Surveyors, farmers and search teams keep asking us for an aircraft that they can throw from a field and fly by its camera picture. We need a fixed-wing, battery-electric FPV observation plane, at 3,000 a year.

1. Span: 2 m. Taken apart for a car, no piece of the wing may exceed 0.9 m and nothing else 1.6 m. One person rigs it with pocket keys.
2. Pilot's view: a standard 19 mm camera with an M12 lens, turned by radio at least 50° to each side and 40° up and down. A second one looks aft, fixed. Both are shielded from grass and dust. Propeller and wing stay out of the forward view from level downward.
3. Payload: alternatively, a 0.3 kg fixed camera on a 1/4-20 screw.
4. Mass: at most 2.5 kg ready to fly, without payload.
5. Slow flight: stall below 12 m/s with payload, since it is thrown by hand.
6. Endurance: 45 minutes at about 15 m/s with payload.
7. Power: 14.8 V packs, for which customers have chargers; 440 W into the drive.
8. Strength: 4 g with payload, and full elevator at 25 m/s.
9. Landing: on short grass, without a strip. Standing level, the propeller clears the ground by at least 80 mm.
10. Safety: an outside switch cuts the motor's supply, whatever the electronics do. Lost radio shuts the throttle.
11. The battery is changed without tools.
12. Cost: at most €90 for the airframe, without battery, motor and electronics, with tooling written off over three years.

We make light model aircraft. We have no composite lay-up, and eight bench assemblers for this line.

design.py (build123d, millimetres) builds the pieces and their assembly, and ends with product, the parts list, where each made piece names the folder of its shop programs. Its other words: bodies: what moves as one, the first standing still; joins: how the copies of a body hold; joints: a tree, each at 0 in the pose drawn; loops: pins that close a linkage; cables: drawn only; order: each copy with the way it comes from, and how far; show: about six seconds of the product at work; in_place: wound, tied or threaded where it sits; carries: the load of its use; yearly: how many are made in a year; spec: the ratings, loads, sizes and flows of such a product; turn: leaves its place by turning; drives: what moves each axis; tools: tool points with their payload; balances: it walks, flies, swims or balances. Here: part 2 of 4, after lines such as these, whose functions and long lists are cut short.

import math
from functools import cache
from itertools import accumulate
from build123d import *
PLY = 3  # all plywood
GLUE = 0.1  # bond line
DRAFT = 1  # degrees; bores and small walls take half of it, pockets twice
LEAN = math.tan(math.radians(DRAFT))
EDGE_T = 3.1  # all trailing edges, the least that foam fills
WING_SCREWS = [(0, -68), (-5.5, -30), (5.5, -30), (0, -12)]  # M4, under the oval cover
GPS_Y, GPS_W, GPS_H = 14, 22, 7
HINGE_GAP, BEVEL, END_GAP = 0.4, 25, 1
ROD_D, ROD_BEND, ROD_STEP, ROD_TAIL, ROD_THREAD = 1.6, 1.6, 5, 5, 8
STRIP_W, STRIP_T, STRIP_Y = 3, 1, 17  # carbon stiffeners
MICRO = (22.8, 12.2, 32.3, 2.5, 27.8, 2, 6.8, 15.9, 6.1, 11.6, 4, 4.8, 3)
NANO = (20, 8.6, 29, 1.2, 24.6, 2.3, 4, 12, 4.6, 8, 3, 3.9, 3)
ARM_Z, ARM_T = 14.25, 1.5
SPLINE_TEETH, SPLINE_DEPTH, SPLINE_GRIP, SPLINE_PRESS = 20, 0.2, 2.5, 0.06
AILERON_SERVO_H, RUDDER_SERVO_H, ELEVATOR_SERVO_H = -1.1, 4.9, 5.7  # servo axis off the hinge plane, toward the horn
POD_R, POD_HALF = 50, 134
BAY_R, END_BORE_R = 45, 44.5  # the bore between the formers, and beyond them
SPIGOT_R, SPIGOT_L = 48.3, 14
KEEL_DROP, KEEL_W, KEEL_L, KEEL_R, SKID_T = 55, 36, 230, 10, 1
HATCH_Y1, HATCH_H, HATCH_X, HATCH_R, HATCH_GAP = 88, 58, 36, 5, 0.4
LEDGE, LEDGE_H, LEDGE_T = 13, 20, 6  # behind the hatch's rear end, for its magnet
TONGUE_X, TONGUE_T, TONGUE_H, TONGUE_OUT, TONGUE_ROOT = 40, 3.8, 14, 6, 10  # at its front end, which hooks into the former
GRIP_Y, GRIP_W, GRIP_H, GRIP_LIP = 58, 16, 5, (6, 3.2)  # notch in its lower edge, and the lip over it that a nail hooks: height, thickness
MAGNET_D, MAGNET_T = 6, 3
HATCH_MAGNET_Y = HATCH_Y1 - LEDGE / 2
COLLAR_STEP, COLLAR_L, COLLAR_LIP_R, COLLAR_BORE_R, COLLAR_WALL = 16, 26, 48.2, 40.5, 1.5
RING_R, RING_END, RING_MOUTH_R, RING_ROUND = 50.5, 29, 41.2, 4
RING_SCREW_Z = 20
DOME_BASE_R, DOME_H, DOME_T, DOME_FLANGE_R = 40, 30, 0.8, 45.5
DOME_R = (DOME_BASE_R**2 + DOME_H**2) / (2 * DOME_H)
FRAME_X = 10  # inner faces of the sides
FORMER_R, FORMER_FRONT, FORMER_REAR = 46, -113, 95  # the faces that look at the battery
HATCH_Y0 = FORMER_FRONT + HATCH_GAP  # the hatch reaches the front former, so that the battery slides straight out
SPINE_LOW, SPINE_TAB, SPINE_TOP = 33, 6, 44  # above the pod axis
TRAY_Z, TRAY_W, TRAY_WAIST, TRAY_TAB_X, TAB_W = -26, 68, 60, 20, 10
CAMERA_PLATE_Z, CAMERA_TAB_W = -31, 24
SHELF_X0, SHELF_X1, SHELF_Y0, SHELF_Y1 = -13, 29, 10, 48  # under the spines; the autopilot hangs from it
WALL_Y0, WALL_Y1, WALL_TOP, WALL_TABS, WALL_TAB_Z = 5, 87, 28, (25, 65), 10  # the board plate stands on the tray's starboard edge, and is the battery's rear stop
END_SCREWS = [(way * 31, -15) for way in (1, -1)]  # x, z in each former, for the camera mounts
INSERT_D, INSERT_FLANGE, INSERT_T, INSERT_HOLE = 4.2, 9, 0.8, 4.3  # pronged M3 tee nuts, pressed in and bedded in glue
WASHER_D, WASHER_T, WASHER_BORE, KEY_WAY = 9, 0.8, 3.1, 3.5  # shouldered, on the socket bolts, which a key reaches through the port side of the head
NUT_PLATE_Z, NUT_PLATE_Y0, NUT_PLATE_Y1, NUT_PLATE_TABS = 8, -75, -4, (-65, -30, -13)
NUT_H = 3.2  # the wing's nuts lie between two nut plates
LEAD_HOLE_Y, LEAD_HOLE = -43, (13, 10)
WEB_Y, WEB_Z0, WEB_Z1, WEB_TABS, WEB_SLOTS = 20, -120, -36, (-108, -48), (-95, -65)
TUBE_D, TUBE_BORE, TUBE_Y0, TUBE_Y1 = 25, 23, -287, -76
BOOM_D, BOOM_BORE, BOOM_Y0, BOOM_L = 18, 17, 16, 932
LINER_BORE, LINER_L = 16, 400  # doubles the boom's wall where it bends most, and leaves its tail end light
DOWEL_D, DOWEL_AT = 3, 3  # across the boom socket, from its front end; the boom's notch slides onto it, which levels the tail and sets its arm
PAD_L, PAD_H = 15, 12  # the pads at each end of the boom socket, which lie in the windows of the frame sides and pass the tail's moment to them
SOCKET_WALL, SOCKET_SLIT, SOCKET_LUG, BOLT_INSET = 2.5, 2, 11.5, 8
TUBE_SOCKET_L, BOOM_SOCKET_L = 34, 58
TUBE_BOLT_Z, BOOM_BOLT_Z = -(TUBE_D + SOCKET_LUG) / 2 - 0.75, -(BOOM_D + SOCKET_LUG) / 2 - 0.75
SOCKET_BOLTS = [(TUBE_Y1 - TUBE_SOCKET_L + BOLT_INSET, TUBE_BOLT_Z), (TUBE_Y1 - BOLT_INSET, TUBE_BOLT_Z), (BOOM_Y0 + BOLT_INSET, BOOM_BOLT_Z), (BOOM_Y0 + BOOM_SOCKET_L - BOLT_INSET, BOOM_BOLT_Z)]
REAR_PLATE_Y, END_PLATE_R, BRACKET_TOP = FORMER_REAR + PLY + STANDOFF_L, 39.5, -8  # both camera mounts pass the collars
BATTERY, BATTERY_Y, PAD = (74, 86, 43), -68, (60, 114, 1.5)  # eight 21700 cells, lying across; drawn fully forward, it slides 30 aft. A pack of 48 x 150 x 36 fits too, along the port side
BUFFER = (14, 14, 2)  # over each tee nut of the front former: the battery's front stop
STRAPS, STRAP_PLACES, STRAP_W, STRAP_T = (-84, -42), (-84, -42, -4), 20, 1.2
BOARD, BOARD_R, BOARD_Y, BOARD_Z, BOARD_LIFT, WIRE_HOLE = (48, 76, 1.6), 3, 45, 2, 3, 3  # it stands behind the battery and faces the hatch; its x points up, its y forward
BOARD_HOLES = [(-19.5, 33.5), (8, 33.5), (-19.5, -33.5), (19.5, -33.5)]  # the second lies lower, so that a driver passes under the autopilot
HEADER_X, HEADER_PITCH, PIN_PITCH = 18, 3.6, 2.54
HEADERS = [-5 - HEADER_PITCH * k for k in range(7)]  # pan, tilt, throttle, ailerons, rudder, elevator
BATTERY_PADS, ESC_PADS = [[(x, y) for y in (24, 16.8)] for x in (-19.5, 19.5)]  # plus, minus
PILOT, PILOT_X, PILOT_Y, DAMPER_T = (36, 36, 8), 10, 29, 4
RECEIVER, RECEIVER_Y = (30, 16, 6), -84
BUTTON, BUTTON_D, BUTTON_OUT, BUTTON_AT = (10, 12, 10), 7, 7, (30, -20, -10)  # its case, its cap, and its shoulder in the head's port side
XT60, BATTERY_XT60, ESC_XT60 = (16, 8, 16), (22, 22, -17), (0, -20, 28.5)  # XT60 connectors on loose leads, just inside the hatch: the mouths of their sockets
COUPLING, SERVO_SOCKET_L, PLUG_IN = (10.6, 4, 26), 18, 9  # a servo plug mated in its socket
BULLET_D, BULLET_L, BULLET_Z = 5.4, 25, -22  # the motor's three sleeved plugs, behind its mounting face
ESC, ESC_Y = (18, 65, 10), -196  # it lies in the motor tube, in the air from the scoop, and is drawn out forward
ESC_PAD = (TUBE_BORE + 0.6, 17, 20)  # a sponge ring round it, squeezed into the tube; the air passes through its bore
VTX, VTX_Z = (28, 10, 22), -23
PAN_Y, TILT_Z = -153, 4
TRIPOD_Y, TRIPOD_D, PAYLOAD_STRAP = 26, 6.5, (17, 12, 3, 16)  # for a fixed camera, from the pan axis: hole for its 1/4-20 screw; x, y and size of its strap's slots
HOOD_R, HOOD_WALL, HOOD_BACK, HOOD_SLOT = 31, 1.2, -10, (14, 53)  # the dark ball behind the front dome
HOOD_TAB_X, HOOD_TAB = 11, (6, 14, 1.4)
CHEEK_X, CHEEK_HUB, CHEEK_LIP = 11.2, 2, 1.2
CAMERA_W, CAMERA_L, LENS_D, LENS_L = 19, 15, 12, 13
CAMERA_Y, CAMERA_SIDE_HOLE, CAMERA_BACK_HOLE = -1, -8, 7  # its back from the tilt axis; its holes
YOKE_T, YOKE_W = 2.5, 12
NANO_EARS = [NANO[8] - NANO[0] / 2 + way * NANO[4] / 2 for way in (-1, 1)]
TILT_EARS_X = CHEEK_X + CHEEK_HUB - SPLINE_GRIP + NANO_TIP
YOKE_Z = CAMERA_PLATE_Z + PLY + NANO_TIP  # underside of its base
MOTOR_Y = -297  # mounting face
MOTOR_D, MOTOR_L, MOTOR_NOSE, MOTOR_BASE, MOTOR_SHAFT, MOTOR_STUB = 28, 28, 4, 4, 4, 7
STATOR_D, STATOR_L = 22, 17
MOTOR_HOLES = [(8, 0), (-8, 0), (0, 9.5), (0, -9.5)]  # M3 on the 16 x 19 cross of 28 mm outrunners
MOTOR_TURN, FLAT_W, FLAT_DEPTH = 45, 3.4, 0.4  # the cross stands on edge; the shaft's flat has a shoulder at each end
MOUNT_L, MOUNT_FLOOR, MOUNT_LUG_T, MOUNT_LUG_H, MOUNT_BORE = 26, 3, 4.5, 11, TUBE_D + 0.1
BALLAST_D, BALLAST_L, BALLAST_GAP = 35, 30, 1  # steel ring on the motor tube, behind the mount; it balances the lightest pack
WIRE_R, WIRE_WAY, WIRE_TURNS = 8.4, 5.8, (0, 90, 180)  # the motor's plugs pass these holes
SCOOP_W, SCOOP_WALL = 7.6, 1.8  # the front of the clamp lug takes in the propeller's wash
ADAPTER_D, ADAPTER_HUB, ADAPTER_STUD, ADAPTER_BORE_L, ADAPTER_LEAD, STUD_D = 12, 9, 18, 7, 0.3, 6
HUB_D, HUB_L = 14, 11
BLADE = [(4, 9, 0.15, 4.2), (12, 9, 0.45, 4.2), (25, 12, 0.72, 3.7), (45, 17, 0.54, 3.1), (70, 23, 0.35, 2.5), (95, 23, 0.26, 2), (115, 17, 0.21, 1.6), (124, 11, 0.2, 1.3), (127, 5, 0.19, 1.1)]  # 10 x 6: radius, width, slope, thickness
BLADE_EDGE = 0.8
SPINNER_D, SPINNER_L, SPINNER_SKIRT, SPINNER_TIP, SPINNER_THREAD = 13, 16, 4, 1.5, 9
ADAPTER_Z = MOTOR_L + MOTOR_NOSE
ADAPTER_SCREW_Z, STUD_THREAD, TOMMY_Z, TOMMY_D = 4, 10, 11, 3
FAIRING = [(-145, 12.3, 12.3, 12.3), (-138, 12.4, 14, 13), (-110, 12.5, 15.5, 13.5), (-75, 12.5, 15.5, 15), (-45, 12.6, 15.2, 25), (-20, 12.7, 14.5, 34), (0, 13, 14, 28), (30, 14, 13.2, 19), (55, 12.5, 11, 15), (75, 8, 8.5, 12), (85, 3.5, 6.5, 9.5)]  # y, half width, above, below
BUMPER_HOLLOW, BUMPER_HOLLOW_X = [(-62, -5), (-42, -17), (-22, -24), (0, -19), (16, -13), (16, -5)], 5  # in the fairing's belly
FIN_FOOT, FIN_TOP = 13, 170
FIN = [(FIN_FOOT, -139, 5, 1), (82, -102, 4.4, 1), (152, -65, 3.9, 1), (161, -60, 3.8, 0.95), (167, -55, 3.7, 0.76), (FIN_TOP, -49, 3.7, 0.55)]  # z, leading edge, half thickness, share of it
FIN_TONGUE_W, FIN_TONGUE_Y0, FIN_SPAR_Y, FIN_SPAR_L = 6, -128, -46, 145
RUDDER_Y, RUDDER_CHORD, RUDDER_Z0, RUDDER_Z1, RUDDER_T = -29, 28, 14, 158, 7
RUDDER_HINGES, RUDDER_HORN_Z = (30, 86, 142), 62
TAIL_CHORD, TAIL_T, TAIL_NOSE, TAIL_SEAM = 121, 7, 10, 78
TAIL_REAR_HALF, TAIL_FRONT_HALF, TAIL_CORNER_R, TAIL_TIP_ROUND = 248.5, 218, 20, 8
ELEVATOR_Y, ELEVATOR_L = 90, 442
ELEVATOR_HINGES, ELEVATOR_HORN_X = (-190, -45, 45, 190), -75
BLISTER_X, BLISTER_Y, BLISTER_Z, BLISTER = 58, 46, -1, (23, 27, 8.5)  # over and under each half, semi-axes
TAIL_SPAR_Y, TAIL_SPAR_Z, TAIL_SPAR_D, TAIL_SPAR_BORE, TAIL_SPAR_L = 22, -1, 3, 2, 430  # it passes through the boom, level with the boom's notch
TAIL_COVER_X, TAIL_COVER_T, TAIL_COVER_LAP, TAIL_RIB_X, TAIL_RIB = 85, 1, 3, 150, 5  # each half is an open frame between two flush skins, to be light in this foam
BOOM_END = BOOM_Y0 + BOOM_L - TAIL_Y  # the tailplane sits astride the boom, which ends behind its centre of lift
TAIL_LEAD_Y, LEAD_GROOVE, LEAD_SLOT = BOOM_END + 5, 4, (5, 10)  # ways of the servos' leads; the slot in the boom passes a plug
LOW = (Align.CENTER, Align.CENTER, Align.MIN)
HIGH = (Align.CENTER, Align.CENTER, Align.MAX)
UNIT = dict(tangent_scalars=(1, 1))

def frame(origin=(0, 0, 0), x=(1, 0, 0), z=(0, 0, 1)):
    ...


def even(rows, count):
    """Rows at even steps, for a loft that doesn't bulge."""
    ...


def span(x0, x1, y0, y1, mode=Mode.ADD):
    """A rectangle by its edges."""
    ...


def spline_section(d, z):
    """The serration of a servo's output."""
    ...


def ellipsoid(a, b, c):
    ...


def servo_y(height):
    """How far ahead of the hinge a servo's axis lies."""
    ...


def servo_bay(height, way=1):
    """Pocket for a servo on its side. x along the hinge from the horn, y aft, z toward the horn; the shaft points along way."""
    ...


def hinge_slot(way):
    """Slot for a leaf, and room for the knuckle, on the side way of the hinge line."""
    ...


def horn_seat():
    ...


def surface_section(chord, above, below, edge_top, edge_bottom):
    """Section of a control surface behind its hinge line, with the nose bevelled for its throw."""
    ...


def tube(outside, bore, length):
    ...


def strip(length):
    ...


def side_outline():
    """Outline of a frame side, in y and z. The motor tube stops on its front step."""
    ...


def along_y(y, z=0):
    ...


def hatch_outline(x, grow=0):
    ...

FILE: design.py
def make_hatch():
    """A shell that seats along its long edges; a tongue holds its front end and a magnet its rear."""
    lip_h, lip_t = GRIP_LIP
    with BuildPart() as hollow:
        with Locations(along_y(0)):
            Cylinder(BAY_R, 2 * POD_HALF)
        with BuildSketch(Plane.YZ):
            span(HATCH_Y1 - LEDGE, POD_HALF, -LEDGE_H / 2, LEDGE_H / 2)
        extrude(amount=POD_R, taper=-DRAFT, mode=Mode.SUBTRACT)  # pad for the magnet
    with BuildPart() as recess:
        with Locations(along_y(GRIP_Y)):
            Cylinder(POD_R - lip_t, GRIP_W)
        split(bisect_by=Plane.XY.offset(GRIP_H + lip_h - HATCH_H / 2), keep=Keep.BOTTOM)
    with BuildPart() as hatch:
        extrude(hatch_outline(HATCH_X), 20, dir=(1, 0, 0), taper=DRAFT)
        with Locations(frame((0, 0, 0), (-1, 0, 0), (0, 1, 0))):
            Cylinder(POD_R, 2 * POD_HALF, mode=Mode.INTERSECT)
        add([hollow.part, recess.part], mode=Mode.SUBTRACT)
        with BuildSketch():
            tip, outer = HATCH_Y0 - TONGUE_OUT, TONGUE_X + TONGUE_T
            Polygon((TONGUE_X + 0.7, tip), (outer, tip), (outer, HATCH_Y0 + 0.4), (BAY_R + 1, HATCH_Y0 + 0.4), (BAY_R + 1, HATCH_Y0 + TONGUE_ROOT + 4), (TONGUE_X, HATCH_Y0 + TONGUE_ROOT), (TONGUE_X, tip + 2), align=None)
        extrude(amount=TONGUE_H / 2, both=True)
        with Locations(Location((HATCH_X, HATCH_MAGNET_Y, 0), (0, 90, 0))):
            Cylinder(MAGNET_D / 2 + GLUE / 2, 2 * MAGNET_T, mode=Mode.SUBTRACT)
        with BuildSketch(Plane.YZ.offset(HATCH_X)):
            with Locations((GRIP_Y, -HATCH_H / 2)):
                RectangleRounded(GRIP_W - 2, 2 * GRIP_H, 2)
        extrude(amount=POD_R - HATCH_X, taper=-DRAFT, mode=Mode.SUBTRACT)  # nail grip
    return hatch.part


def make_skid():
    with BuildPart() as skid:
        with BuildSketch():
            RectangleRounded(KEEL_W, KEEL_L, KEEL_R)
        extrude(amount=SKID_T)
    return skid.part


def make_collar(drilled=True):
    lip, wall = COLLAR_LIP_R, COLLAR_WALL
    with BuildPart() as collar:
        with BuildSketch(Plane.XZ):
            Polygon((POD_R, 0), (POD_R - 0.2, COLLAR_STEP), (lip, COLLAR_STEP), (lip - 0.15, COLLAR_L - 0.6), (lip - 0.75, COLLAR_L), (COLLAR_BORE_R, COLLAR_L), (COLLAR_BORE_R, COLLAR_L - wall),
                    (lip - wall - 0.15, COLLAR_L - wall), (lip - wall, SPIGOT_L), (SPIGOT_R + GLUE, SPIGOT_L), (SPIGOT_R + GLUE + 0.2, 0), align=None)  # fmt: skip
        revolve(axis=Axis.Z)
        with BuildSketch(Plane.XY.offset(COLLAR_L - wall)):
            with PolarLocations(lip - 3, 2):
                Rectangle(4, 4.4)
        extrude(amount=-8, taper=DRAFT)  # bosses for the ring's screws
        if drilled:
            with Locations(Location((0, 0, RING_SCREW_Z), (0, 90, 0))):
                Cylinder(0.85, 2 * POD_R, mode=Mode.SUBTRACT)
    return collar.part


def make_end_ring(drilled=True):
    inner, under = COLLAR_LIP_R + 0.15, COLLAR_L + DOME_T
    with BuildPart() as ring:
        with BuildSketch(Plane.XZ) as section:
            Polygon((RING_R, COLLAR_STEP + 0.3), (RING_R - 0.2, RING_END), (RING_MOUTH_R, RING_END), (RING_MOUTH_R, under), (inner, under), (inner + 0.15, COLLAR_STEP + 0.3), align=None)
            fillet(section.vertices().group_by(Axis.Y)[-1].sort_by(Axis.X)[-1], RING_ROUND)
            fillet([v for v in section.vertices() if abs(v.Y - under) < 0.01 and v.X > inner - 0.01], RING_ROUND - 2.2)
        revolve(axis=Axis.Z)
        if drilled:
            with Locations(Location((0, 0, RING_SCREW_Z), (0, 90, 0))):
                Cylinder(1.2, 3 * POD_R, mode=Mode.SUBTRACT)
    return ring.part


def make_dome():
    """Its flange lies on z = 0."""
    centre = RING_END - COLLAR_L + DOME_H - DOME_R
    with BuildPart() as dome:
        with BuildSketch(Plane.XZ):
            with Locations((0, centre)):
                Circle(DOME_R)
            span(0, DOME_FLANGE_R, 0, DOME_T)
            with Locations((0, centre)):
                Circle(DOME_R - DOME_T, mode=Mode.SUBTRACT)
            Rectangle(2 * DOME_R, 2 * DOME_R, align=Align.MIN, mode=Mode.INTERSECT)
        revolve(axis=Axis.Z)
    return dome.part


# ---- Plywood frame; each piece lies flat ----
SLOT = PLY + 0.2
TAB_SLOT = TAB_W + 0.2


def make_frame_side():
    with BuildPart() as side:
        with BuildSketch():
            Polygon(*side_outline(), align=None)
            with Locations(*SOCKET_BOLTS):
                Circle(INSERT_HOLE / 2, mode=Mode.SUBTRACT)
            with Locations(*[(y, NUT_PLATE_Z - NUT_H / 2) for y in NUT_PLATE_TABS]):
                Rectangle(TAB_SLOT, SLOT + NUT_H + PLY, mode=Mode.SUBTRACT)
            with Locations((BOOM_Y0 + BOOM_SOCKET_L / 2, 0)):
                Rectangle(BOOM_SOCKET_L + 0.2, PAD_H + 0.1, mode=Mode.SUBTRACT)
            with Locations(*[(WEB_Y + PLY / 2, z) for z in WEB_TABS]):
                Rectangle(SLOT, TAB_SLOT, mode=Mode.SUBTRACT)
            with Locations((-2, -58), (-2, -102)):
                RectangleRounded(28, 34, 8, mode=Mode.SUBTRACT)
            with Locations((-24, -16)):
                RectangleRounded(44, 20, 8, mode=Mode.SUBTRACT)
        extrude(amount=PLY)
    return side.part


def nut_plate_outline():
    with BuildSketch() as outline:
        span(-FRAME_X, FRAME_X, NUT_PLATE_Y0, NUT_PLATE_Y1)
        with Locations(*[(0, y) for y in NUT_PLATE_TABS]):
            Rectangle(2 * (FRAME_X + PLY), TAB_W)
        with Locations((0, LEAD_HOLE_Y)):
            RectangleRounded(*LEAD_HOLE, 1.5, mode=Mode.SUBTRACT)
    return outline.sketch


def make_nut_plate():
    with BuildPart() as plate:
        extrude(nut_plate_outline(), PLY, dir=(0, 0, 1))
        with Locations(*WING_SCREWS):
            Hole(2.15)
    return plate.part


def make_nut_trap():
    with BuildPart() as plate:
        extrude(nut_plate_outline(), PLY, dir=(0, 0, 1))
        with BuildSketch():
            with Locations(*WING_SCREWS):
                RegularPolygon(3.6, 6, major_radius=False, rotation=30)
        extrude(amount=PLY, mode=Mode.SUBTRACT)
    return plate.part


def make_pylon_former():
    with BuildPart() as former:
        with BuildSketch():
            span(-FRAME_X, FRAME_X, WEB_Z0, WEB_Z1)
            with Locations(*[(0, z) for z in WEB_TABS]):
                Rectangle(2 * (FRAME_X + PLY), TAB_W)
            with Locations(*[(0, z) for z in WEB_SLOTS]):
                SlotOverall(22, 11, rotation=90, mode=Mode.SUBTRACT)
        extrude(amount=PLY)
    return former.part


def make_pod_former():
    with BuildPart() as former:
        with BuildSketch():
            Circle(FORMER_R)
            with Locations((0, -3)):
                RectangleRounded(46, 30, 10, mode=Mode.SUBTRACT)
            with Locations(*END_SCREWS):
                Circle(INSERT_HOLE / 2, mode=Mode.SUBTRACT)
            with Locations((0, 25.5)):
                RectangleRounded(40, 9, 4, mode=Mode.SUBTRACT)  # way for the leads
            with Locations((0, SPINE_LOW + SPINE_TAB / 2)), GridLocations(2 * FRAME_X + PLY, 1, 2, 1):
                Rectangle(SLOT, SPINE_TAB + 0.2, mode=Mode.SUBTRACT)
            with Locations((0, TRAY_Z + PLY / 2)), GridLocations(2 * TRAY_TAB_X, 1, 2, 1):
                Rectangle(TAB_SLOT, SLOT, mode=Mode.SUBTRACT)
            with Locations((0, CAMERA_PLATE_Z + PLY / 2)):
                Rectangle(CAMERA_TAB_W + 0.2, SLOT, mode=Mode.SUBTRACT)
            with Locations(((PLY - TRAY_W) / 2, WALL_TAB_Z)):
                Rectangle(SLOT, TAB_SLOT, mode=Mode.SUBTRACT)  # for the board plate
            span(TONGUE_X - GLUE, FORMER_R, -TONGUE_H / 2 - 0.5, TONGUE_H / 2 + 0.5, mode=Mode.SUBTRACT)  # for the hatch's tongue
        extrude(amount=PLY)
    return former.part


def make_battery_tray():
    length, middle = FORMER_REAR - FORMER_FRONT, (FORMER_FRONT + FORMER_REAR) / 2
    with BuildPart() as tray:
        with BuildSketch():
            with Locations((0, middle)):
                Rectangle(TRAY_W, length)
                with GridLocations(2 * TRAY_TAB_X, 1, 2, 1):
                    Rectangle(TAB_W, length + 2 * PLY)
                with GridLocations(1, (length - 8) / 4, 1, 4):
                    RectangleRounded(36, (length - 8) / 4 - 8, 8, mode=Mode.SUBTRACT)
            with Locations(*[(0, y) for y in STRAP_PLACES]), GridLocations(TRAY_W, 1, 2, 1):
                RectangleRounded(TRAY_W - TRAY_WAIST, STRAP_W + 2, 1, mode=Mode.SUBTRACT)  # waists for the straps
            with Locations(*[(-TRAY_W / 2, y) for y in WALL_TABS]):
                Rectangle(2 * PLY, TAB_SLOT, mode=Mode.SUBTRACT)
        extrude(amount=PLY)
    return tray.part


def make_board_plate():
    """In y and z."""
    with BuildPart() as plate:
        with BuildSketch():
            span(WALL_Y0, WALL_Y1, TRAY_Z + PLY, WALL_TOP)
            span(WALL_Y1, FORMER_REAR, WALL_TAB_Z - TAB_W, WALL_TAB_Z + TAB_W)
            span(FORMER_REAR, FORMER_REAR + PLY, WALL_TAB_Z - TAB_W / 2, WALL_TAB_Z + TAB_W / 2)
            with Locations(*[(y, TRAY_Z + PLY / 2) for y in WALL_TABS]):
                Rectangle(TAB_W, PLY)
            with Locations((BOARD_Y, BOARD_Z)):
                RectangleRounded(50, 34, 6, mode=Mode.SUBTRACT)
            with Locations(*[(BOARD_Y - y, BOARD_Z + x) for x, y in BOARD_HOLES]):
                Circle(INSERT_HOLE / 2, mode=Mode.SUBTRACT)
        extrude(amount=PLY)
    return plate.part


def make_avionics_shelf():
    with BuildPart() as shelf:
        with BuildSketch():
            with Locations(((SHELF_X0 + SHELF_X1) / 2, (SHELF_Y0 + SHELF_Y1) / 2)):
                RectangleRounded(SHELF_X1 - SHELF_X0, SHELF_Y1 - SHELF_Y0, 2)
        extrude(amount=PLY)
    return shelf.part


def make_front_camera_plate():
    """About the pan axis. It takes the pan servo, or a fixed camera by a 1/4-20 screw and a strap."""
    root, (strap_x, strap_y, *strap_slot) = FORMER_FRONT - 2 * PLY - PAN_Y, PAYLOAD_STRAP
    with BuildPart() as plate:
        with BuildSketch():
            Polygon((-14, -13), (14, -13), (24, 0), (24, root), (-24, root), (-24, 0), align=None)
            span(-CAMERA_TAB_W / 2, CAMERA_TAB_W / 2, root, root + 2 * PLY)  # glued in the bracket, it slides into the former
            with Locations((0, NANO[0] / 2 - NANO[8])):
                Rectangle(NANO[1] + 0.4, NANO[0] + 0.4, mode=Mode.SUBTRACT)
            with Locations(*[(0, -x) for x in NANO_EARS]):
                Circle(1.1, mode=Mode.SUBTRACT)
            with Locations((0, TRIPOD_Y)):
                Circle(TRIPOD_D / 2, mode=Mode.SUBTRACT)
            with Locations((0, strap_y)), GridLocations(2 * strap_x, 1, 2, 1):
                RectangleRounded(*strap_slot, 1, mode=Mode.SUBTRACT)
        extrude(amount=PLY)
    return plate.part


def make_camera_bracket():
    with BuildPart() as bracket:
        with BuildSketch():
            Circle(END_PLATE_R)
            span(-END_PLATE_R, END_PLATE_R, BRACKET_TOP, END_PLATE_R, mode=Mode.SUBTRACT)
            with Locations(*END_SCREWS):
                Circle(1.6, mode=Mode.SUBTRACT)
            with Locations((0, CAMERA_PLATE_Z + PLY / 2)):
                Rectangle(CAMERA_TAB_W + 0.2, SLOT, mode=Mode.SUBTRACT)
        extrude(amount=PLY)
    return bracket.part


def make_rear_camera_plate():
    with BuildPart() as plate:
        with BuildSketch():
            Circle(END_PLATE_R)
            with Locations(*END_SCREWS):
                Circle(1.6, mode=Mode.SUBTRACT)
            with PolarLocations(CAMERA_BACK_HOLE, 2, 90):
                Circle(1.1, mode=Mode.SUBTRACT)
            with Locations((0, 0)):
                Circle(2.5, mode=Mode.SUBTRACT)  # camera lead
            with PolarLocations(25, 4, 0, 180, endpoint=True):
                Circle(10, mode=Mode.SUBTRACT)
        extrude(amount=PLY)
    return plate.part


def socket_slit(bore, length):
    with BuildPart() as slit:
        with BuildSketch(Plane.XY.offset(-bore / 4)):
            narrow, wide = (SOCKET_SLIT / 2 + way * length * LEAN * 0.3 for way in (-1, 1))
            Polygon((-narrow, -length / 2), (narrow, -length / 2), (wide, length / 2), (-wide, length / 2), align=None)
        extrude(amount=-bore / 4 - SOCKET_LUG - 2)
    return slit.part


def tube_socket(bore, length, bolt_z, pads=False):
    """A split clamp along y; the bolts through the frame sides draw its lugs together."""
    low = -bore / 2 - SOCKET_LUG - 0.5
    with BuildPart() as socket:
        Cylinder(bore / 2 + SOCKET_WALL, length, rotation=(90, 0, 0))
        with BuildSketch(Plane.YZ):
            span(-length / 2 + 0.2, length / 2 - 0.2, low, -bore / 2 + 1)
        extrude(amount=SOCKET_SLIT / 2 + SOCKET_WALL, both=True, taper=DRAFT)
        with BuildSketch(Plane.YZ):
            with Locations((0, bolt_z)), GridLocations(length - 2 * BOLT_INSET, 1, 2, 1):
                Circle(4)
                Rectangle(2, 12, align=(Align.CENTER, Align.MIN))  # rib up to the barrel
        extrude(amount=FRAME_X, both=True, taper=DRAFT)
        if pads:
            with BuildSketch(Plane.YZ.offset(FRAME_X - 2)):
                with GridLocations(length - PAD_L, 1, 2, 1):
                    Rectangle(PAD_L - 0.2, PAD_H)
            pad = extrude(amount=PLY + 2, taper=DRAFT / 2)
            mirror(pad, Plane.YZ)
        with BuildSketch(Plane.YZ):
            with Locations((0, bolt_z)), GridLocations(length - 2 * BOLT_INSET, 1, 2, 1):
                Circle(1.55)
        extrude(amount=FRAME_X, both=True, taper=-DRAFT * 0.6, mode=Mode.SUBTRACT)
        add(socket_slit(bore, length), mode=Mode.SUBTRACT)
        Cylinder(bore / 2, length, rotation=(90, 0, 0), mode=Mode.SUBTRACT)
        with Locations(*[frame((0, way * length / 2, 0), z=(0, way, 0)) for way in (-1, 1)]):
            Cone(bore / 2 - 0.2, bore / 2 + 0.5, 0.7, align=HIGH, mode=Mode.SUBTRACT)  # lead-ins
    return socket.part


def make_tube_socket():
    return tube_socket(TUBE_D, TUBE_SOCKET_L, TUBE_BOLT_Z)


def make_boom_socket(drilled=True):
    with BuildPart() as socket:
        add(tube_socket(BOOM_D, BOOM_SOCKET_L, BOOM_BOLT_Z, pads=True))
        if drilled:
            with Locations(Location((0, DOWEL_AT - BOOM_SOCKET_L / 2, 0), (0, 90, 0))):
                Cylinder((DOWEL_D + GLUE) / 2, 3 * FRAME_X, mode=Mode.SUBTRACT)
    return socket.part


def make_motor_tube():
    return tube(TUBE_D, TUBE_BORE, TUBE_Y1 - TUBE_Y0)


def make_ballast_ring():
    with BuildPart() as ring:
        add(tube(BALLAST_D, MOUNT_BORE, BALLAST_L))
        chamfer(ring.edges().filter_by(GeomType.CIRCLE), 0.5)
    return ring.part


def make_boom():
    """Along z from its front end; y points down."""
    tail = BOOM_L - BOOM_END
    with BuildPart() as boom:
        add(tube(BOOM_D, BOOM_BORE, BOOM_L))
        with BuildSketch(Plane.YZ):
            SlotCenterToCenter(2 * DOWEL_AT, DOWEL_D + 0.05, rotation=90)  # notch for the dowel
            with Locations((-TAIL_SPAR_Z, tail + TAIL_SPAR_Y)):
                Circle((TAIL_SPAR_D + GLUE) / 2)
        extrude(amount=BOOM_D, both=True, mode=Mode.SUBTRACT)
        with BuildSketch(Plane.XZ):
            with Locations((0, tail + FIN_LEAD_Y)):
                SlotOverall(*LEAD_SLOT[::-1], rotation=90)
        extrude(amount=BOOM_D, mode=Mode.SUBTRACT)  # for the rudder servo's lead
    return boom.part


def make_boom_liner():
    return tube(BOOM_BORE - GLUE, LINER_BORE, LINER_L)


# ---- Drive; z forward from the motor's mounting face, y up ----
MOUNT_STOP = TUBE_Y0 - MOTOR_Y
MOUNT_BOLT = (-TUBE_D / 2 - 6.5, -(MOUNT_L + MOUNT_STOP) / 2)  # y, z
MOUNT_HOLES = [tuple(Vector(hole).rotate(Axis.Z, MOTOR_TURN))[:2] for hole in MOTOR_HOLES]
WIRE_HOLES = [tuple(Vector(WIRE_R, 0).rotate(Axis.Z, turn))[:2] for turn in WIRE_TURNS]


def mount_slit():
    with BuildPart() as slit:
        with BuildSketch(Plane.XY.offset(-MOUNT_L)):
            with Locations((0, -TUBE_D / 2 - 5)):
                Rectangle(SOCKET_SLIT + 0.4, 16)
        extrude(amount=MOUNT_L - MOUNT_STOP, taper=DRAFT * 0.6)
    return slit.part


def mount_scoop():
    """Open to the front under the motor, and inward to the mouth of the tube."""
    with BuildPart() as scoop:
        with BuildSketch():
            span(-SCOOP_W / 2, SCOOP_W / 2, SCOOP_WALL - TUBE_D / 2 - MOUNT_LUG_H, -WIRE_R)
        extrude(amount=-MOUNT_STOP - 1, taper=DRAFT)
    return scoop.part


def make_motor_mount(machined=True):
    r, half = TUBE_D / 2, SOCKET_SLIT / 2 + MOUNT_LUG_T
    with BuildPart() as mount:
        Cone(r + SOCKET_WALL + 0.2, r + SOCKET_WALL - 0.2, MOUNT_L, align=HIGH)
        fillet(mount.edges().group_by(Axis.Z)[-1], 1)
        with BuildSketch(Plane.XY.offset(-MOUNT_L)):
            with Locations((0, -r - MOUNT_LUG_H / 2 + 1)):
                RectangleRounded(2 * half + 0.2, MOUNT_LUG_H + 2, 1.5)
        extrude(amount=MOUNT_L, taper=DRAFT * 0.6)  # clamp lugs and scoop
        with Locations((0, 0, -MOUNT_L)):
            if machined:
                Cylinder(MOUNT_BORE / 2, MOUNT_L - MOUNT_STOP, align=LOW, mode=Mode.SUBTRACT)
            else:
                Cone(r - 0.2, r - 0.45, MOUNT_L - MOUNT_STOP - 0.3, align=LOW, mode=Mode.SUBTRACT)  # with stock on bore and shoulder
            Cone(r + 0.5, r - 0.3, 0.8, align=LOW, mode=Mode.SUBTRACT)  # lead-in
            Cone(TUBE_BORE / 2 + 0.3, TUBE_BORE / 2, MOUNT_L - MOUNT_FLOOR, align=LOW, mode=Mode.SUBTRACT)  # the tube stops on the shoulder, clear of the screw heads
        with BuildSketch(Plane.XY.offset(-MOUNT_FLOOR)):
            with Locations(*MOUNT_HOLES):
                Circle(3.1)
        extrude(amount=MOUNT_FLOOR - MOUNT_L, taper=-DRAFT * 0.6, mode=Mode.SUBTRACT)  # room for the heads
        add([mount_slit(), mount_scoop()], mode=Mode.SUBTRACT)
        with BuildSketch():
            Circle(3.5)
            with Locations(*MOUNT_HOLES):
                Circle(1.6)
            with Locations(*WIRE_HOLES):
                Circle(WIRE_WAY / 2)
        extrude(amount=-MOUNT_FLOOR, mode=Mode.SUBTRACT)
        if machined:
            with Locations(Location((0, *MOUNT_BOLT), (0, 90, 0))):
                Cylinder(1.6, 4 * half, mode=Mode.SUBTRACT)
    return mount.part


def make_motor_base():
    with BuildPart() as base:
        with BuildSketch():
            Circle(MOTOR_D / 2)
            with Locations(*MOTOR_HOLES):
                Circle(1.5, mode=Mode.SUBTRACT)
            with PolarLocations(WIRE_R + 1, 4, 45):
                Circle(2.8, mode=Mode.SUBTRACT)
        extrude(amount=MOTOR_BASE)
        Cylinder(4.5, MOTOR_L - 3, align=LOW)  # bearing tube
        Hole(MOTOR_SHAFT / 2 + 0.03)
    return base.part


def make_motor_windings():
    with BuildPart() as stator:
        with Locations((0, 0, (MOTOR_BASE + MOTOR_L - 2.5) / 2)):
            Cylinder(STATOR_D / 2, STATOR_L)
            Cylinder(STATOR_D / 2 - 1, STATOR_L + 3.5)  # coil ends
            Cylinder(4.5, MOTOR_L, mode=Mode.SUBTRACT)
            with PolarLocations(STATOR_D * 0.42, 12):
                Box(STATOR_D * 0.3, 0.9, MOTOR_L, mode=Mode.SUBTRACT)
    return stator.part


def make_motor_bell():
    r, gap = MOTOR_D / 2, STATOR_D / 2 + 0.25
    with BuildPart() as bell:
        with BuildSketch(Plane.XZ):
            Polygon((r, MOTOR_BASE + 0.5), (r, MOTOR_L - 1.5), (r - 2, MOTOR_L), (7, MOTOR_L + 1.5), (6, ADAPTER_Z), (MOTOR_SHAFT / 2, ADAPTER_Z), (MOTOR_SHAFT / 2, ADAPTER_Z + MOTOR_STUB - 0.5), (0, ADAPTER_Z + MOTOR_STUB - 0.5),
                    (0, 0.5), (MOTOR_SHAFT / 2, 0.5), (MOTOR_SHAFT / 2, MOTOR_L - 2.8), (5, MOTOR_L - 2.8), (5, MOTOR_L - 2), (gap, MOTOR_L - 2), (gap, MOTOR_BASE + 0.5), align=None)  # fmt: skip
        revolve(axis=Axis.Z)
        with Locations((0, 0, MOTOR_L)), PolarLocations(9.2, 6):
            Cylinder(1.8, 6, mode=Mode.SUBTRACT)  # air windows
        with Locations((MOTOR_SHAFT / 2 - FLAT_DEPTH, 0, ADAPTER_Z + ADAPTER_SCREW_Z)):
            Box(2, MOTOR_SHAFT, FLAT_W, align=(Align.MIN, Align.CENTER, Align.CENTER), mode=Mode.SUBTRACT)  # flat for the set screw, which pulls on its shoulder
    return bell.part


def make_prop_adapter():
    r, end = ADAPTER_D / 2, ADAPTER_HUB + ADAPTER_STUD
    with BuildPart() as adapter:
        with BuildSketch(Plane.XZ):
            Polygon((MOTOR_SHAFT / 2 + 0.02, ADAPTER_LEAD), (MOTOR_SHAFT / 2 + 0.02 + ADAPTER_LEAD, 0), (r, 0), (r, ADAPTER_HUB), (STUD_D / 2, ADAPTER_HUB), (STUD_D / 2, end - 0.7), (STUD_D / 2 - 0.7, end), (0, end),
                    (0, ADAPTER_BORE_L + 1.2), (MOTOR_SHAFT / 2 + 0.02, ADAPTER_BORE_L), align=None)  # fmt: skip
        revolve(axis=Axis.Z)
        with Locations(Location((0, 0, ADAPTER_SCREW_Z), (0, 90, 0))):
            Cylinder(1.5, ADAPTER_D, align=LOW, mode=Mode.SUBTRACT)  # M3
    return adapter.part

def blade_section(radius, width, slope, thickness):
    """Leading edge at +y."""
    shape = [(1, 0), (0.85, 0.55), (0.4, 1), (-0.3, 0.72), (-1, 0)]
    at = lambda u, rise: (u * width / 2, u * width / 2 * slope + rise)
    with BuildSketch(Plane.YZ.offset(radius)) as section:
        with BuildLine():
            back = Spline(*[at(u, BLADE_EDGE / 2 + 0.8 * t * (thickness - BLADE_EDGE)) for u, t in shape])
            face = Spline(*[at(u, -BLADE_EDGE / 2 - 0.2 * t * (thickness - BLADE_EDGE)) for u, t in shape])
            Line(back @ 0, face @ 0)
            Line(back @ 1, face @ 1)
        make_face()
    return section.sketch


def make_propeller():
    with BuildPart() as blade:
        loft([blade_section(*row) for row in even(BLADE, 24)])
    with BuildPart() as propeller:
        with BuildSketch():
            Circle(HUB_D / 2)
        extrude(amount=HUB_L / 2, both=True, taper=DRAFT)
        with PolarLocations(0, 2):
            add(blade.part)
        Hole(STUD_D / 2 + 0.05)
    return propeller.part


SPINNER_BULGE = (SPINNER_D / 2 - 1.4, SPINNER_L - 6)  # a point on its ogive


def make_spinner():
    r = SPINNER_D / 2
    with BuildPart() as spinner:
        with BuildSketch(Plane.XZ):
            with BuildLine():
                ThreePointArc((r, SPINNER_SKIRT), SPINNER_BULGE, (SPINNER_TIP, SPINNER_L))
                Polyline((SPINNER_TIP, SPINNER_L), (0, SPINNER_L), (0, SPINNER_THREAD + 4), (2.5, SPINNER_THREAD + 2.5), (2.5, SPINNER_THREAD), (STUD_D / 2, SPINNER_THREAD), (STUD_D / 2, 0), (r, 0), (r, SPINNER_SKIRT))
            make_face()
        revolve(axis=Axis.Z)
        with Locations(Location((0, 0, TOMMY_Z), (0, 90, 0))):
            Cylinder(TOMMY_D / 2, 2 * SPINNER_D, mode=Mode.SUBTRACT)  # for a tommy bar
    return spinner.part


# ---- Tail ----
RUDDER_LINE = frame((0, RUDDER_Y, 0), (0, 0, 1), (-1, 0, 0))  # x up the hinge, z to starboard
RUDDER_LINK = RUDDER_LINE * Pos(RUDDER_HORN_Z, 0, 0)
ELEVATOR_LINE = Pos(0, ELEVATOR_Y, 0)
ELEVATOR_LINK = ELEVATOR_LINE * Pos(ELEVATOR_HORN_X, 0, 0) * Rot(0, 180, 0)
ELEVATOR_CHORD = TAIL_CHORD - ELEVATOR_Y
FIN_LEAD_Y = RUDDER_Y - servo_y(RUDDER_SERVO_H) - 13
ELEVATOR_LEAD_X = ELEVATOR_HORN_X + ARM_Z + ROD_STEP / 2 + MICRO[7] + LEAD_GROOVE / 2  # beside the servo
TIP_SLANT = (TAIL_REAR_HALF - TAIL_FRONT_HALF) / TAIL_CHORD


def fairing_section(y, half, above, below):
    with BuildSketch(Plane.XZ.offset(-y)) as section:
        with BuildLine():
            turns = [math.radians(30 * k) for k in range(-3, 9)]
            Spline(*[(half * math.cos(t), (above if math.sin(t) > 0 else below) * math.sin(t)) for t in turns], periodic=True)
        make_face()
    return section.sketch


@cache
def fairing_skin():
    with BuildPart() as skin:
        loft([fairing_section(*row) for row in even(FAIRING, 26)])
    return skin.part


@cache
def fairing_rooms():
    """For the boom, the fin's tongue and the elevator servo's lead."""
    with BuildPart() as rooms:
        with Locations(along_y(TAIL_LEAD_Y + LEAD_GROOVE / 2)):
            Cylinder(BOOM_D / 2 + GLUE, 210, align=HIGH)
        with BuildSketch(Plane.YZ):
            span(FIN_TONGUE_Y0 - 0.3, RUDDER_Y - 7.7, 0, FIN_FOOT + 1)
        extrude(amount=FIN_TONGUE_W / 2 + GLUE, both=True)
        with BuildSketch(Plane.YZ):
            Polygon(*BUMPER_HOLLOW, align=None)
        extrude(amount=BUMPER_HOLLOW_X, both=True, taper=2 * DRAFT)
    return rooms.part


@cache
def make_port_fairing():
    with BuildPart() as half:
        add(fairing_skin())
        with BuildSketch(Plane.YZ):
            Polygon((-150, FIN_FOOT), (-0.3, FIN_FOOT), (-0.3, -TAIL_T / 2), (100, -TAIL_T / 2), (100, 30), (-150, 30), align=None)
        extrude(amount=20, both=True, mode=Mode.SUBTRACT)  # seats of fin and tailplane
        add(fairing_rooms(), mode=Mode.SUBTRACT)
        split(bisect_by=Plane.YZ, keep=Keep.TOP)
    return half.part


def make_starboard_fairing():
    with BuildPart() as half:
        add(make_port_fairing())
        mirror(about=Plane.YZ, mode=Mode.REPLACE)
    return half.part


def fin_section(z, nose, half, share):
    chord = RUDDER_Y - nose
    side = [(0, nose), (0.62 * half * share, nose + 0.08 * chord), (half * share, nose + 0.42 * chord), (RUDDER_T / 2 * share, RUDDER_Y)]
    edge = (EDGE_T / 2, RUDDER_Y + RUDDER_CHORD)
    with BuildSketch(Plane.XY.offset(z)) as section:
        with BuildLine():
            for way in (1, -1):
                Spline(*[(way * x, y) for x, y in side], tangents=[(way, 0), (-way * 0.07 * share, 1)], **UNIT)
                Line((way * side[-1][0], RUDDER_Y), (way * edge[0], edge[1]))
            Line(edge, (-edge[0], edge[1]))
        make_face()
    return section.sketch


def make_fin():
    with BuildPart() as fin:
        loft([fin_section(*row) for row in even(FIN, 30)])
        with BuildSketch(Plane.YZ):
            span(RUDDER_Y - HINGE_GAP, 10, 0, RUDDER_Z1 + END_GAP)
        extrude(amount=10, both=True, mode=Mode.SUBTRACT)  # rudder bay
        with BuildSketch(Plane.YZ):
            span(FIN_TONGUE_Y0, RUDDER_Y - 8, BOOM_D / 2 + GLUE, FIN_FOOT + 1)
        extrude(amount=FIN_TONGUE_W / 2, both=True)  # tongue, glued on the boom
        with Locations(*[RUDDER_LINE * Pos(z, 0, 0) for z in RUDDER_HINGES]):
            add(hinge_slot(-1), mode=Mode.SUBTRACT)
        add(RUDDER_LINK * servo_bay(RUDDER_SERVO_H), mode=Mode.SUBTRACT)
        with BuildSketch(Plane.YZ):
            span(FIN_LEAD_Y - LEAD_GROOVE / 2, FIN_LEAD_Y + LEAD_GROOVE / 2, 0, RUDDER_HORN_Z - 28)
        extrude(amount=-10, mode=Mode.SUBTRACT)  # way of the servo's lead
        with BuildSketch(Plane.YZ):
            span(FIN_SPAR_Y - STRIP_T / 2 - GLUE, FIN_SPAR_Y + STRIP_T / 2 + GLUE, 0, BOOM_D / 2 + FIN_SPAR_L + 1)
        extrude(amount=10, mode=Mode.SUBTRACT)  # for the strip, which stands on edge
    return fin.part


def make_rudder():
    with BuildPart() as rudder:
        extrude(Pos(RUDDER_Z0, 0, 0) * surface_section(RUDDER_CHORD, RUDDER_T / 2, RUDDER_T / 2, EDGE_T / 2, -EDGE_T / 2), RUDDER_Z1 - RUDDER_Z0, dir=(1, 0, 0))
        with Locations(*[(z, 0, 0) for z in RUDDER_HINGES]):
            add(hinge_slot(1), mode=Mode.SUBTRACT)
        add(Pos(RUDDER_HORN_Z, 0, 0) * horn_seat(), mode=Mode.SUBTRACT)
    return rudder.part


def skin_corners(less):
    """Of a skin of the port half, so far inside its rebate."""
    y0, y1 = TAIL_NOSE + 0.5 + less, TAIL_SEAM - 1 - less
    tip = TAIL_FRONT_HALF - TAIL_TIP_ROUND - less
    return [(TAIL_COVER_X + less, y0), (tip + y0 * TIP_SLANT, y0), (tip + y1 * TIP_SLANT, y1), (TAIL_COVER_X + less, y1)]


def make_tailplane():
    half, slant = TAIL_T / 2, Vector(TAIL_REAR_HALF - TAIL_FRONT_HALF, TAIL_CHORD, 0).normalized()
    with BuildPart() as tip:  # what rounds the port tip
        with BuildSketch(Plane((TAIL_FRONT_HALF, 0, 0), x_dir=(slant.Y, -slant.X, 0), z_dir=slant)):
            span(-TAIL_TIP_ROUND, 60, -10, 10)
            with Locations((-TAIL_TIP_ROUND, 0)):
                Ellipse(TAIL_TIP_ROUND, half + 0.2, mode=Mode.SUBTRACT)
        extrude(amount=2 * TAIL_CHORD, both=True)
    with BuildPart() as hump:  # the fairing runs on over it
        add(fairing_skin())
        with BuildSketch(Plane.YZ):
            span(0.2, 100, -half + 0.2, 30)
        extrude(amount=20, both=True, mode=Mode.INTERSECT)
    with BuildPart() as tailplane:
        with BuildSketch(Plane.YZ):
            with BuildLine():
                ThreePointArc((1, 1.6), (0, 0), (1, -1.6))
                for way in (1, -1):
                    ThreePointArc((1, way * 1.6), (5, way * 0.84 * half), (TAIL_NOSE, way * half))
                seam = [(TAIL_SEAM - 0.6, half), (TAIL_SEAM, half - 0.5), (TAIL_SEAM + 0.6, half)]
                Polyline((TAIL_NOSE, half), *seam, (ELEVATOR_Y, half), (TAIL_CHORD, EDGE_T / 2), (TAIL_CHORD, -EDGE_T / 2), (ELEVATOR_Y, -half), (TAIL_NOSE, -half))
            make_face()
        extrude(amount=TAIL_REAR_HALF + 1, both=True)
        add([tip.part, tip.part.mirror(Plane.YZ)], mode=Mode.SUBTRACT)
        with BuildSketch() as plan:
            Polygon((-TAIL_FRONT_HALF - 0.3, -0.5), (TAIL_FRONT_HALF + 0.3, -0.5), (TAIL_REAR_HALF + 1, TAIL_CHORD + 1), (-TAIL_REAR_HALF - 1, TAIL_CHORD + 1), align=None)
            fillet(plan.vertices().group_by(Axis.Y)[0], TAIL_CORNER_R)
            with Locations((0, ELEVATOR_Y - HINGE_GAP)):
                Rectangle(ELEVATOR_L + 2 * END_GAP, 50, align=(Align.CENTER, Align.MIN), mode=Mode.SUBTRACT)
        extrude(amount=10, both=True, mode=Mode.INTERSECT)
        add(hump.part)
        with Locations(*[(way * BLISTER_X, BLISTER_Y, BLISTER_Z) for way in (-1, 1)]):
            add(ellipsoid(*BLISTER))
        with Locations(*[ELEVATOR_LINE * Pos(x, 0, 0) for x in ELEVATOR_HINGES]):
            add(hinge_slot(-1), mode=Mode.SUBTRACT)
        add(ELEVATOR_LINK * servo_bay(ELEVATOR_SERVO_H), mode=Mode.SUBTRACT)
        with BuildSketch(Plane.XZ.offset(-TAIL_LEAD_Y - LEAD_GROOVE / 2)):
            with Locations((0, -BOOM_D / 2)):
                SlotCenterToCenter(BOOM_D, BOOM_D + 2 * GLUE, rotation=90)
        extrude(amount=2 * TAIL_LEAD_Y, mode=Mode.SUBTRACT)  # saddle for the boom
        with BuildSketch():
            side, front = LEAD_GROOVE / 2, TAIL_SPAR_Y + TAIL_SPAR_D / 2
            span(ELEVATOR_LEAD_X, 0, TAIL_LEAD_Y - side, TAIL_LEAD_Y + side)
            span(ELEVATOR_LEAD_X - 2 * side, ELEVATOR_LEAD_X + side, front, TAIL_LEAD_Y + side)
        extrude(amount=-12, mode=Mode.SUBTRACT)  # way of the lead
        for z, way in ((half - TAIL_COVER_T, 1), (TAIL_COVER_T - half, -1)):
            with BuildSketch(Plane.XY.offset(z)):
                Polygon(*skin_corners(0), align=None)
                mirror(about=Plane.YZ)
            extrude(amount=2, dir=(0, 0, way), mode=Mode.SUBTRACT)  # rebates of the skins
        with BuildSketch() as windows:
            Polygon(*skin_corners(TAIL_COVER_LAP), align=None)
            span(TAIL_RIB_X - TAIL_RIB / 2, TAIL_RIB_X + TAIL_RIB / 2, 0, TAIL_CHORD, mode=Mode.SUBTRACT)
            fillet(windows.vertices(), 4)
            mirror(about=Plane.YZ)
        extrude(amount=half, both=True, mode=Mode.SUBTRACT)
        with BuildSketch(Plane.YZ):
            with Locations((TAIL_SPAR_Y, TAIL_SPAR_Z - 5)):
                SlotCenterToCenter(10, TAIL_SPAR_D + GLUE, rotation=90)
        extrude(amount=TAIL_SPAR_L / 2 + 0.5, both=True, mode=Mode.SUBTRACT)
    return tailplane.part


ELEVATOR_STRIP_Z = -TAIL_T / 2 + (TAIL_T - EDGE_T) / 2 * (STRIP_Y + STRIP_W / 2) / ELEVATOR_CHORD


def make_elevator():
    with BuildPart() as elevator:
        extrude(surface_section(ELEVATOR_CHORD, TAIL_T / 2, TAIL_T / 2, EDGE_T / 2, -EDGE_T / 2), ELEVATOR_L / 2, both=True)
        with Locations(*[(x, 0, 0) for x in ELEVATOR_HINGES]):
            add(hinge_slot(1), mode=Mode.SUBTRACT)
        add(Pos(ELEVATOR_HORN_X, 0, 0) * Rot(0, 180, 0) * horn_seat(), mode=Mode.SUBTRACT)
        with Locations((0, STRIP_Y, ELEVATOR_STRIP_Z + STRIP_T)):
            Box(TAIL_SPAR_L + 1, STRIP_W + 2 * GLUE, 3, align=HIGH, mode=Mode.SUBTRACT)
    return elevator.part


def make_tail_cover():
    with BuildPart() as cover:
        with BuildSketch():
            Polygon(*skin_corners(GLUE), align=None)
        extrude(amount=TAIL_COVER_T)
    return cover.part


def make_tail_spar():
    return tube(TAIL_SPAR_D, TAIL_SPAR_BORE, TAIL_SPAR_L)


def make_elevator_strip():
    return strip(TAIL_SPAR_L)


def make_fin_strip():
    return strip(FIN_SPAR_L)


# ---- Cameras ----
IDLE_X = CHEEK_X + CHEEK_HUB + 0.5  # inner face of the yoke's idle arm


def make_yoke(drilled=True):
    """About the pan axis, from the underside of its base."""
    axis, outer = TILT_Z - YOKE_Z, TILT_EARS_X - NANO[3] + 0.19
    y0, y1 = -NANO_EARS[1] - 2.6, -NANO_EARS[0] + 2.6
    with BuildPart() as yoke:
        with BuildSketch():
            Polygon((-IDLE_X - YOKE_T, -YOKE_W / 2), (6, -YOKE_W / 2), (outer - YOKE_T - 1, y0), (outer, y0), (outer, y1), (outer - YOKE_T - 1, y1), (6, YOKE_W / 2), (-IDLE_X - YOKE_T, YOKE_W / 2), align=None)
        extrude(amount=1.6)
        with BuildSketch(Plane.XY.offset(1.6)):
            span(outer - YOKE_T - 0.4, outer, y0, y1)
            span(-IDLE_X - YOKE_T, -IDLE_X + 0.2, -YOKE_W / 2, YOKE_W / 2)
        extrude(amount=axis + 2, taper=DRAFT * 0.55)
        with BuildSketch(Plane.XY.offset(axis - NANO[1] / 2 - 0.2)):
            with Locations((outer, NANO[0] / 2 - NANO[8])):
                Rectangle(10, NANO[0] + 0.4)
        extrude(amount=12, taper=-DRAFT * 0.55, mode=Mode.SUBTRACT)  # the tilt servo lies in this notch
        Cylinder(3.6, SPLINE_GRIP, align=HIGH)
        extrude(spline_section(NANO[11] - SPLINE_PRESS, 0), SPLINE_GRIP, dir=(0, 0, -1), mode=Mode.SUBTRACT)
        Hole(1.1)
        if drilled:
            with Locations(*[Location((outer, -x, axis), (0, 90, 0)) for x in NANO_EARS]):
                Cylinder(1.1, 8, mode=Mode.SUBTRACT)
            with Locations(Location((-IDLE_X, 0, axis), (0, 90, 0))):
                Cylinder(1.025, 8, mode=Mode.SUBTRACT)
    return yoke.part


def cheek(seat):
    """Holds the camera by one screw and two lips. z along the tilt axis; the lens looks toward -y."""
    side, front = CAMERA_W / 2, CAMERA_Y + CAMERA_SIDE_HOLE - 3.5
    with BuildPart() as part:
        with BuildSketch(Plane.XY.offset(side)):
            wide = side + GLUE + CHEEK_LIP
            Polygon((-wide, front), (wide, front), (wide, CAMERA_Y - 2), (2.5, 3.5), (-2.5, 3.5), (-wide, CAMERA_Y - 2), align=None)
            Circle(4.4)
        extrude(amount=CHEEK_X - side)
        with BuildSketch(Plane.XY.offset(side)):
            for way in (-1, 1):
                span(*sorted((way * (side + GLUE), way * wide)), front, CAMERA_Y - 2)
        extrude(amount=-2.5)
        with Locations((0, 0, CHEEK_X)):
            Cylinder(3.6, CHEEK_HUB, align=LOW)
        extrude(seat, SPLINE_GRIP, dir=(0, 0, -1), mode=Mode.SUBTRACT)
        with Locations((0, CAMERA_Y + CAMERA_SIDE_HOLE, CHEEK_X)):
            Hole(1.1)
    return part.part


def make_drive_cheek():
    return cheek(spline_section(NANO[11] - SPLINE_PRESS, CHEEK_X + CHEEK_HUB))


def make_idle_cheek():
    with BuildSketch(Plane.XY.offset(CHEEK_X + CHEEK_HUB)) as bore:
        Circle(1.1)
    return cheek(bore.sketch)


def make_hood():
    """A cap about the camera's axes, with a slot for the lens to tilt in. z forward, y up."""
    wide, long, thick = HOOD_TAB
    with BuildPart() as tabs:  # glued under the yoke
        with BuildSketch(Plane.XY.offset(-HOOD_BACK - long)):
            with Locations((0, YOKE_Z - TILT_Z - thick / 2 - 0.15)), GridLocations(2 * HOOD_TAB_X, 1, 2, 1):
                Rectangle(wide, thick)
        extrude(amount=HOOD_R, taper=-DRAFT * 0.55)
        Sphere(HOOD_R - HOOD_WALL / 2, mode=Mode.INTERSECT)
    with BuildPart() as hood:
        with BuildSketch(Plane.XZ):
            Circle(HOOD_R)
            Circle(HOOD_R - HOOD_WALL, mode=Mode.SUBTRACT)
            span(0, HOOD_R, -HOOD_BACK, HOOD_R, mode=Mode.INTERSECT)
        revolve(axis=Axis.Z)
        add(tabs.part)
        with BuildSketch(Plane.XY.offset(-HOOD_BACK)):
            SlotOverall(*HOOD_SLOT[::-1], rotation=90)
        extrude(amount=HOOD_R, taper=DRAFT, mode=Mode.SUBTRACT)
    return hood.part


def make_camera():
    """A 19 mm micro case with an M12 lens, from its back; M2 holes in its sides and back."""
    with BuildPart() as camera:
        with BuildSketch(Plane.XZ):
            RectangleRounded(CAMERA_W, CAMERA_W, 1.5)
        extrude(amount=CAMERA_L)
        with Locations(frame((0, -CAMERA_L, 0), (1, 0, 0), (0, -1, 0))):
            Cylinder(LENS_D / 2, LENS_L, align=LOW)
            with Locations((0, 0, LENS_L)):
                Cone(3, 4.8, 1, align=HIGH, mode=Mode.SUBTRACT)
        with Locations(*[Location((way * CAMERA_W / 2, CAMERA_SIDE_HOLE, 0), (0, 90, 0)) for way in (-1, 1)]):
            Cylinder(1, 7, mode=Mode.SUBTRACT)
        with Locations(*[Location((0, 0, way * CAMERA_BACK_HOLE), (90, 0, 0)) for way in (-1, 1)]):
            Cylinder(1, 8, mode=Mode.SUBTRACT)
    return camera.part


def make_tilt_pin():
    return tube(2, 0, 5)


# ---- Battery and avionics ----
def module(size, radius=1):
    with BuildPart() as part:
        Box(*size, align=LOW)
        fillet(part.edges().filter_by(Axis.Z), radius)
    return part.part


def make_battery():
    with BuildPart() as battery:
        Box(*BATTERY, align=LOW)
        fillet(battery.edges(), 3)
    return battery.part


def make_battery_pad():
    return module(PAD, 3)


def make_battery_buffer():
    with BuildPart() as buffer:
        add(module(BUFFER, 3))
        Cylinder(INSERT_FLANGE / 2, INSERT_T, align=LOW, mode=Mode.SUBTRACT)  # where the nut presses into it
    return buffer.part


def make_strap():
    """Round the battery and the tray's waist, from the tray's underside."""
    half, foot = BATTERY[0] / 2, PLY + PAD[2]
    with BuildSketch() as inside:
        Polygon((TRAY_WAIST / 2, 0), (half - 1, foot), (half, foot + 2), (half, foot + BATTERY[2]), (0, foot + BATTERY[2]), (0, 0), align=None)
        fillet(inside.vertices().group_by(Axis.Y)[-1].sort_by(Axis.X)[-1], 3)
        mirror(about=Plane.YZ)
    with BuildPart() as strap:
        with BuildSketch(Plane.XZ):
            offset(inside.sketch, STRAP_T)
            add(inside.sketch, mode=Mode.SUBTRACT)
        extrude(amount=STRAP_W / 2, both=True)
    return strap.part


def make_power_board():
    with BuildPart() as board:
        with BuildSketch():
            RectangleRounded(*BOARD[:2], BOARD_R)
            with Locations(*BOARD_HOLES):
                Circle(1.6, mode=Mode.SUBTRACT)
            with Locations(*[(HEADER_X + k * PIN_PITCH, y) for y in HEADERS for k in (-1, 0, 1)]):
                Circle(0.5, mode=Mode.SUBTRACT)
            with Locations(*BATTERY_PADS, *ESC_PADS):
                Circle(WIRE_HOLE / 2, mode=Mode.SUBTRACT)
        extrude(amount=BOARD[2])
    return board.part


def make_header():
    with BuildPart() as header:
        Box(3 * PIN_PITCH, 2.5, 2.5, align=LOW)
        with Locations((0, 0, -3)), GridLocations(PIN_PITCH, 1, 3, 1):
            Cylinder(0.4, 11.5, align=LOW)
    return header.part


def make_servo_plug():
    with BuildPart() as plug:
        Box(7.8, 2.6, 14, align=LOW)
        chamfer(plug.edges().filter_by(Axis.Z).group_by(Axis.Y)[-1], 0.6)  # keyed
        with GridLocations(PIN_PITCH, 1, 3, 1):
            Cylinder(0.4, 6.5, align=LOW, mode=Mode.SUBTRACT)
    return plug.part


def make_lead_coupling():
    return module(COUPLING, 0.6)


def make_servo_socket():
    """Its mouth lies on z = 0."""
    with BuildPart() as socket:
        add(module((*COUPLING[:2], SERVO_SOCKET_L), 0.6))
        with BuildSketch() as mouth:
            Rectangle(7.9, 2.7)
            chamfer(mouth.vertices().group_by(Axis.Y)[-1], 0.55)  # keyed
        extrude(amount=PLUG_IN, mode=Mode.SUBTRACT)
        with Locations((0, 0, PLUG_IN)), GridLocations(PIN_PITCH, 1, 3, 1):
            Cylinder(0.4, 6, align=HIGH)
    return socket.part


def make_motor_plug():
    with BuildPart() as plug:
        Cylinder(BULLET_D / 2, BULLET_L, align=HIGH)
        chamfer(plug.edges().filter_by(GeomType.CIRCLE), 0.6)
    return plug.part


def xt60_outline(less=0):
    with BuildSketch() as outline:
        Rectangle(XT60[0] - 2 * less, XT60[1] - 2 * less)
        chamfer(outline.vertices().group_by(Axis.X)[-1], 2.4 - less)  # keyed
    return outline.sketch


def make_battery_socket():
    with BuildPart() as socket:
        extrude(xt60_outline(), XT60[2])
        extrude(xt60_outline(1), XT60[2] / 2, mode=Mode.SUBTRACT)
    return socket.part


def make_battery_plug():
    with BuildPart() as plug:
        extrude(xt60_outline(), -XT60[2] / 2)
        extrude(xt60_outline(1), XT60[2] / 2 - 0.5)
    return plug.part


def make_autopilot():
    with BuildPart() as pilot:
        with BuildSketch():
            RectangleRounded(*PILOT[:2], 3)
            with GridLocations(30.5, 30.5, 2, 2):
                Circle(1.5, mode=Mode.SUBTRACT)
        extrude(amount=3)
        Box(PILOT[0] - 10, PILOT[1], PILOT[2], align=LOW)  # sockets and sensor shield
        Box(PILOT[0], PILOT[1] - 10, PILOT[2], align=LOW)
    return pilot.part


def make_damping_pad():
    return module((PILOT[0], PILOT[1], DAMPER_T), 3)


def make_receiver():
    return module(RECEIVER)


def make_speed_controller():
    with BuildPart() as esc:
        Box(*ESC)
        fillet(esc.edges().filter_by(Axis.Y), 2)
        with Locations((0, 0, -ESC[2] / 2)), GridLocations(3, 1, 4, 1):
            Box(1.8, ESC[1], 5, mode=Mode.SUBTRACT)  # heat sink
    return esc.part


def make_controller_pad():
    with BuildPart() as pad:
        add(tube(*ESC_PAD))
        with BuildSketch():
            RectangleRounded(ESC[0], ESC[2], 2)
        extrude(amount=ESC_PAD[2], mode=Mode.SUBTRACT)  # where the controller presses it aside
    return pad.part


def make_video_transmitter():
    with BuildPart() as vtx:
        Box(*VTX)
        fillet(vtx.edges().filter_by(Axis.Y), 1.5)
        with Locations((0, -VTX[1] / 2, 0)), GridLocations(3.4, 1, 7, 1):
            Box(2.2, 8, VTX[2], mode=Mode.SUBTRACT)  # heat sink
        with Locations((VTX[0] / 2 - 3, 2, VTX[2] / 2)):
            Cylinder(2, 40, align=LOW)  # sleeve dipole
    return vtx.part


def make_satellite_receiver():
    with BuildPart() as gps:
        Box(GPS_W, GPS_W, 3, align=LOW)
        Box(GPS_W - 4, GPS_W - 4, GPS_H, align=LOW)  # patch aerial
    return gps.part


def make_safety_button():
    with BuildPart() as button:
        Box(*BUTTON, align=HIGH)
        Cylinder(BUTTON_D / 2, BUTTON_OUT, align=LOW)
        fillet(button.edges().group_by(Axis.Z)[-1], 1)
    return button.part


# ---- Standard parts ----
def screw(d, length, head_d, head_h, round_r=0.3, point=0):
    with BuildPart() as part:
        Cylinder(head_d / 2, head_h, align=LOW)
        fillet(part.edges().group_by(Axis.Z)[-1], round_r)
        Cylinder(d / 2, length, align=HIGH)
        chamfer(part.edges().group_by(Axis.Z)[0], d * (0.4 if point else 0.12))
        with BuildSketch(Plane.XY.offset(head_h)):
            RegularPolygon(0.35 * d, 6, major_radius=False)
        extrude(amount=-head_h / 2, mode=Mode.SUBTRACT)
    return part.part


def nut(d, flats, height):
    with BuildPart() as part:
        with BuildSketch():
            RegularPolygon(flats / 2, 6, major_radius=False)
            Circle(d / 2, mode=Mode.SUBTRACT)
        extrude(amount=height)
    return part.part


def make_wing_screw():
    return screw(4, 30, 7.6, 2.2, 1.8)


def make_socket_bolt():
    return screw(3, 30, 5.5, 3)


def make_clamp_bolt():
    return screw(3, 16, 5.5, 3)


def make_motor_screw():
    return screw(3, 6, 5.6, 2.4, 1.2)


def make_board_screw():
    return screw(3, 10, 5.6, 2.4, 1.2)


def make_mount_screw():
    return screw(3, 6, 5.7, 1.65, 1.3)


def make_camera_screw():
    return screw(2, 4, 4, 1.6, 0.8)


def make_plate_screw():
    return screw(2, 6, 4, 1.6, 0.8)


def make_ring_screw():
    return screw(2.2, 6.5, 4.2, 1.8, 0.8, True)


def make_ear_screw():
    return screw(2, 8, 4, 1.6, 0.8)


def make_set_screw():
    with BuildPart() as part:
        Cylinder(1.5, 4, align=HIGH)
        chamfer(part.edges().group_by(Axis.Z)[0], 0.35)
        with BuildSketch():
            RegularPolygon(0.75, 6, major_radius=False)
        extrude(amount=-1.5, mode=Mode.SUBTRACT)
    return part.part


def make_m2_nut():
    return nut(2, 4, 1.6)


def make_m4_nut():
    return nut(4, 7, NUT_H)


def make_lock_nut():
    with BuildPart() as part:
        add(nut(3, 5.5, 2.4))
        with Locations((0, 0, 2.4)):
            Cone(2.6, 2.2, 1.6, align=LOW)  # holds the nylon ring
        Hole(1.5)
    return part.part


def make_insert_nut():
    """A tee nut: its flange lies on z = 0, its barrel in the plywood below."""
    with BuildPart() as part:
        Cylinder(INSERT_FLANGE / 2, INSERT_T, align=LOW)
        Cylinder(INSERT_D / 2, PLY - 0.2, align=HIGH)
        Hole(1.5)
    return part.part


def make_socket_washer():
    """Its shoulder fills the hole in the plywood."""
    with BuildPart() as part:
        Cylinder(WASHER_D / 2, WASHER_T, align=LOW)
        Cylinder(INSERT_D / 2, PLY - 0.5, align=HIGH)
        Hole(WASHER_BORE / 2)
    return part.part


def make_boom_dowel():
    with BuildPart() as part:
        Cylinder(DOWEL_D / 2, 2 * (FRAME_X + PLY), align=LOW)
        chamfer(part.edges().filter_by(GeomType.CIRCLE), 0.3)
    return part.part
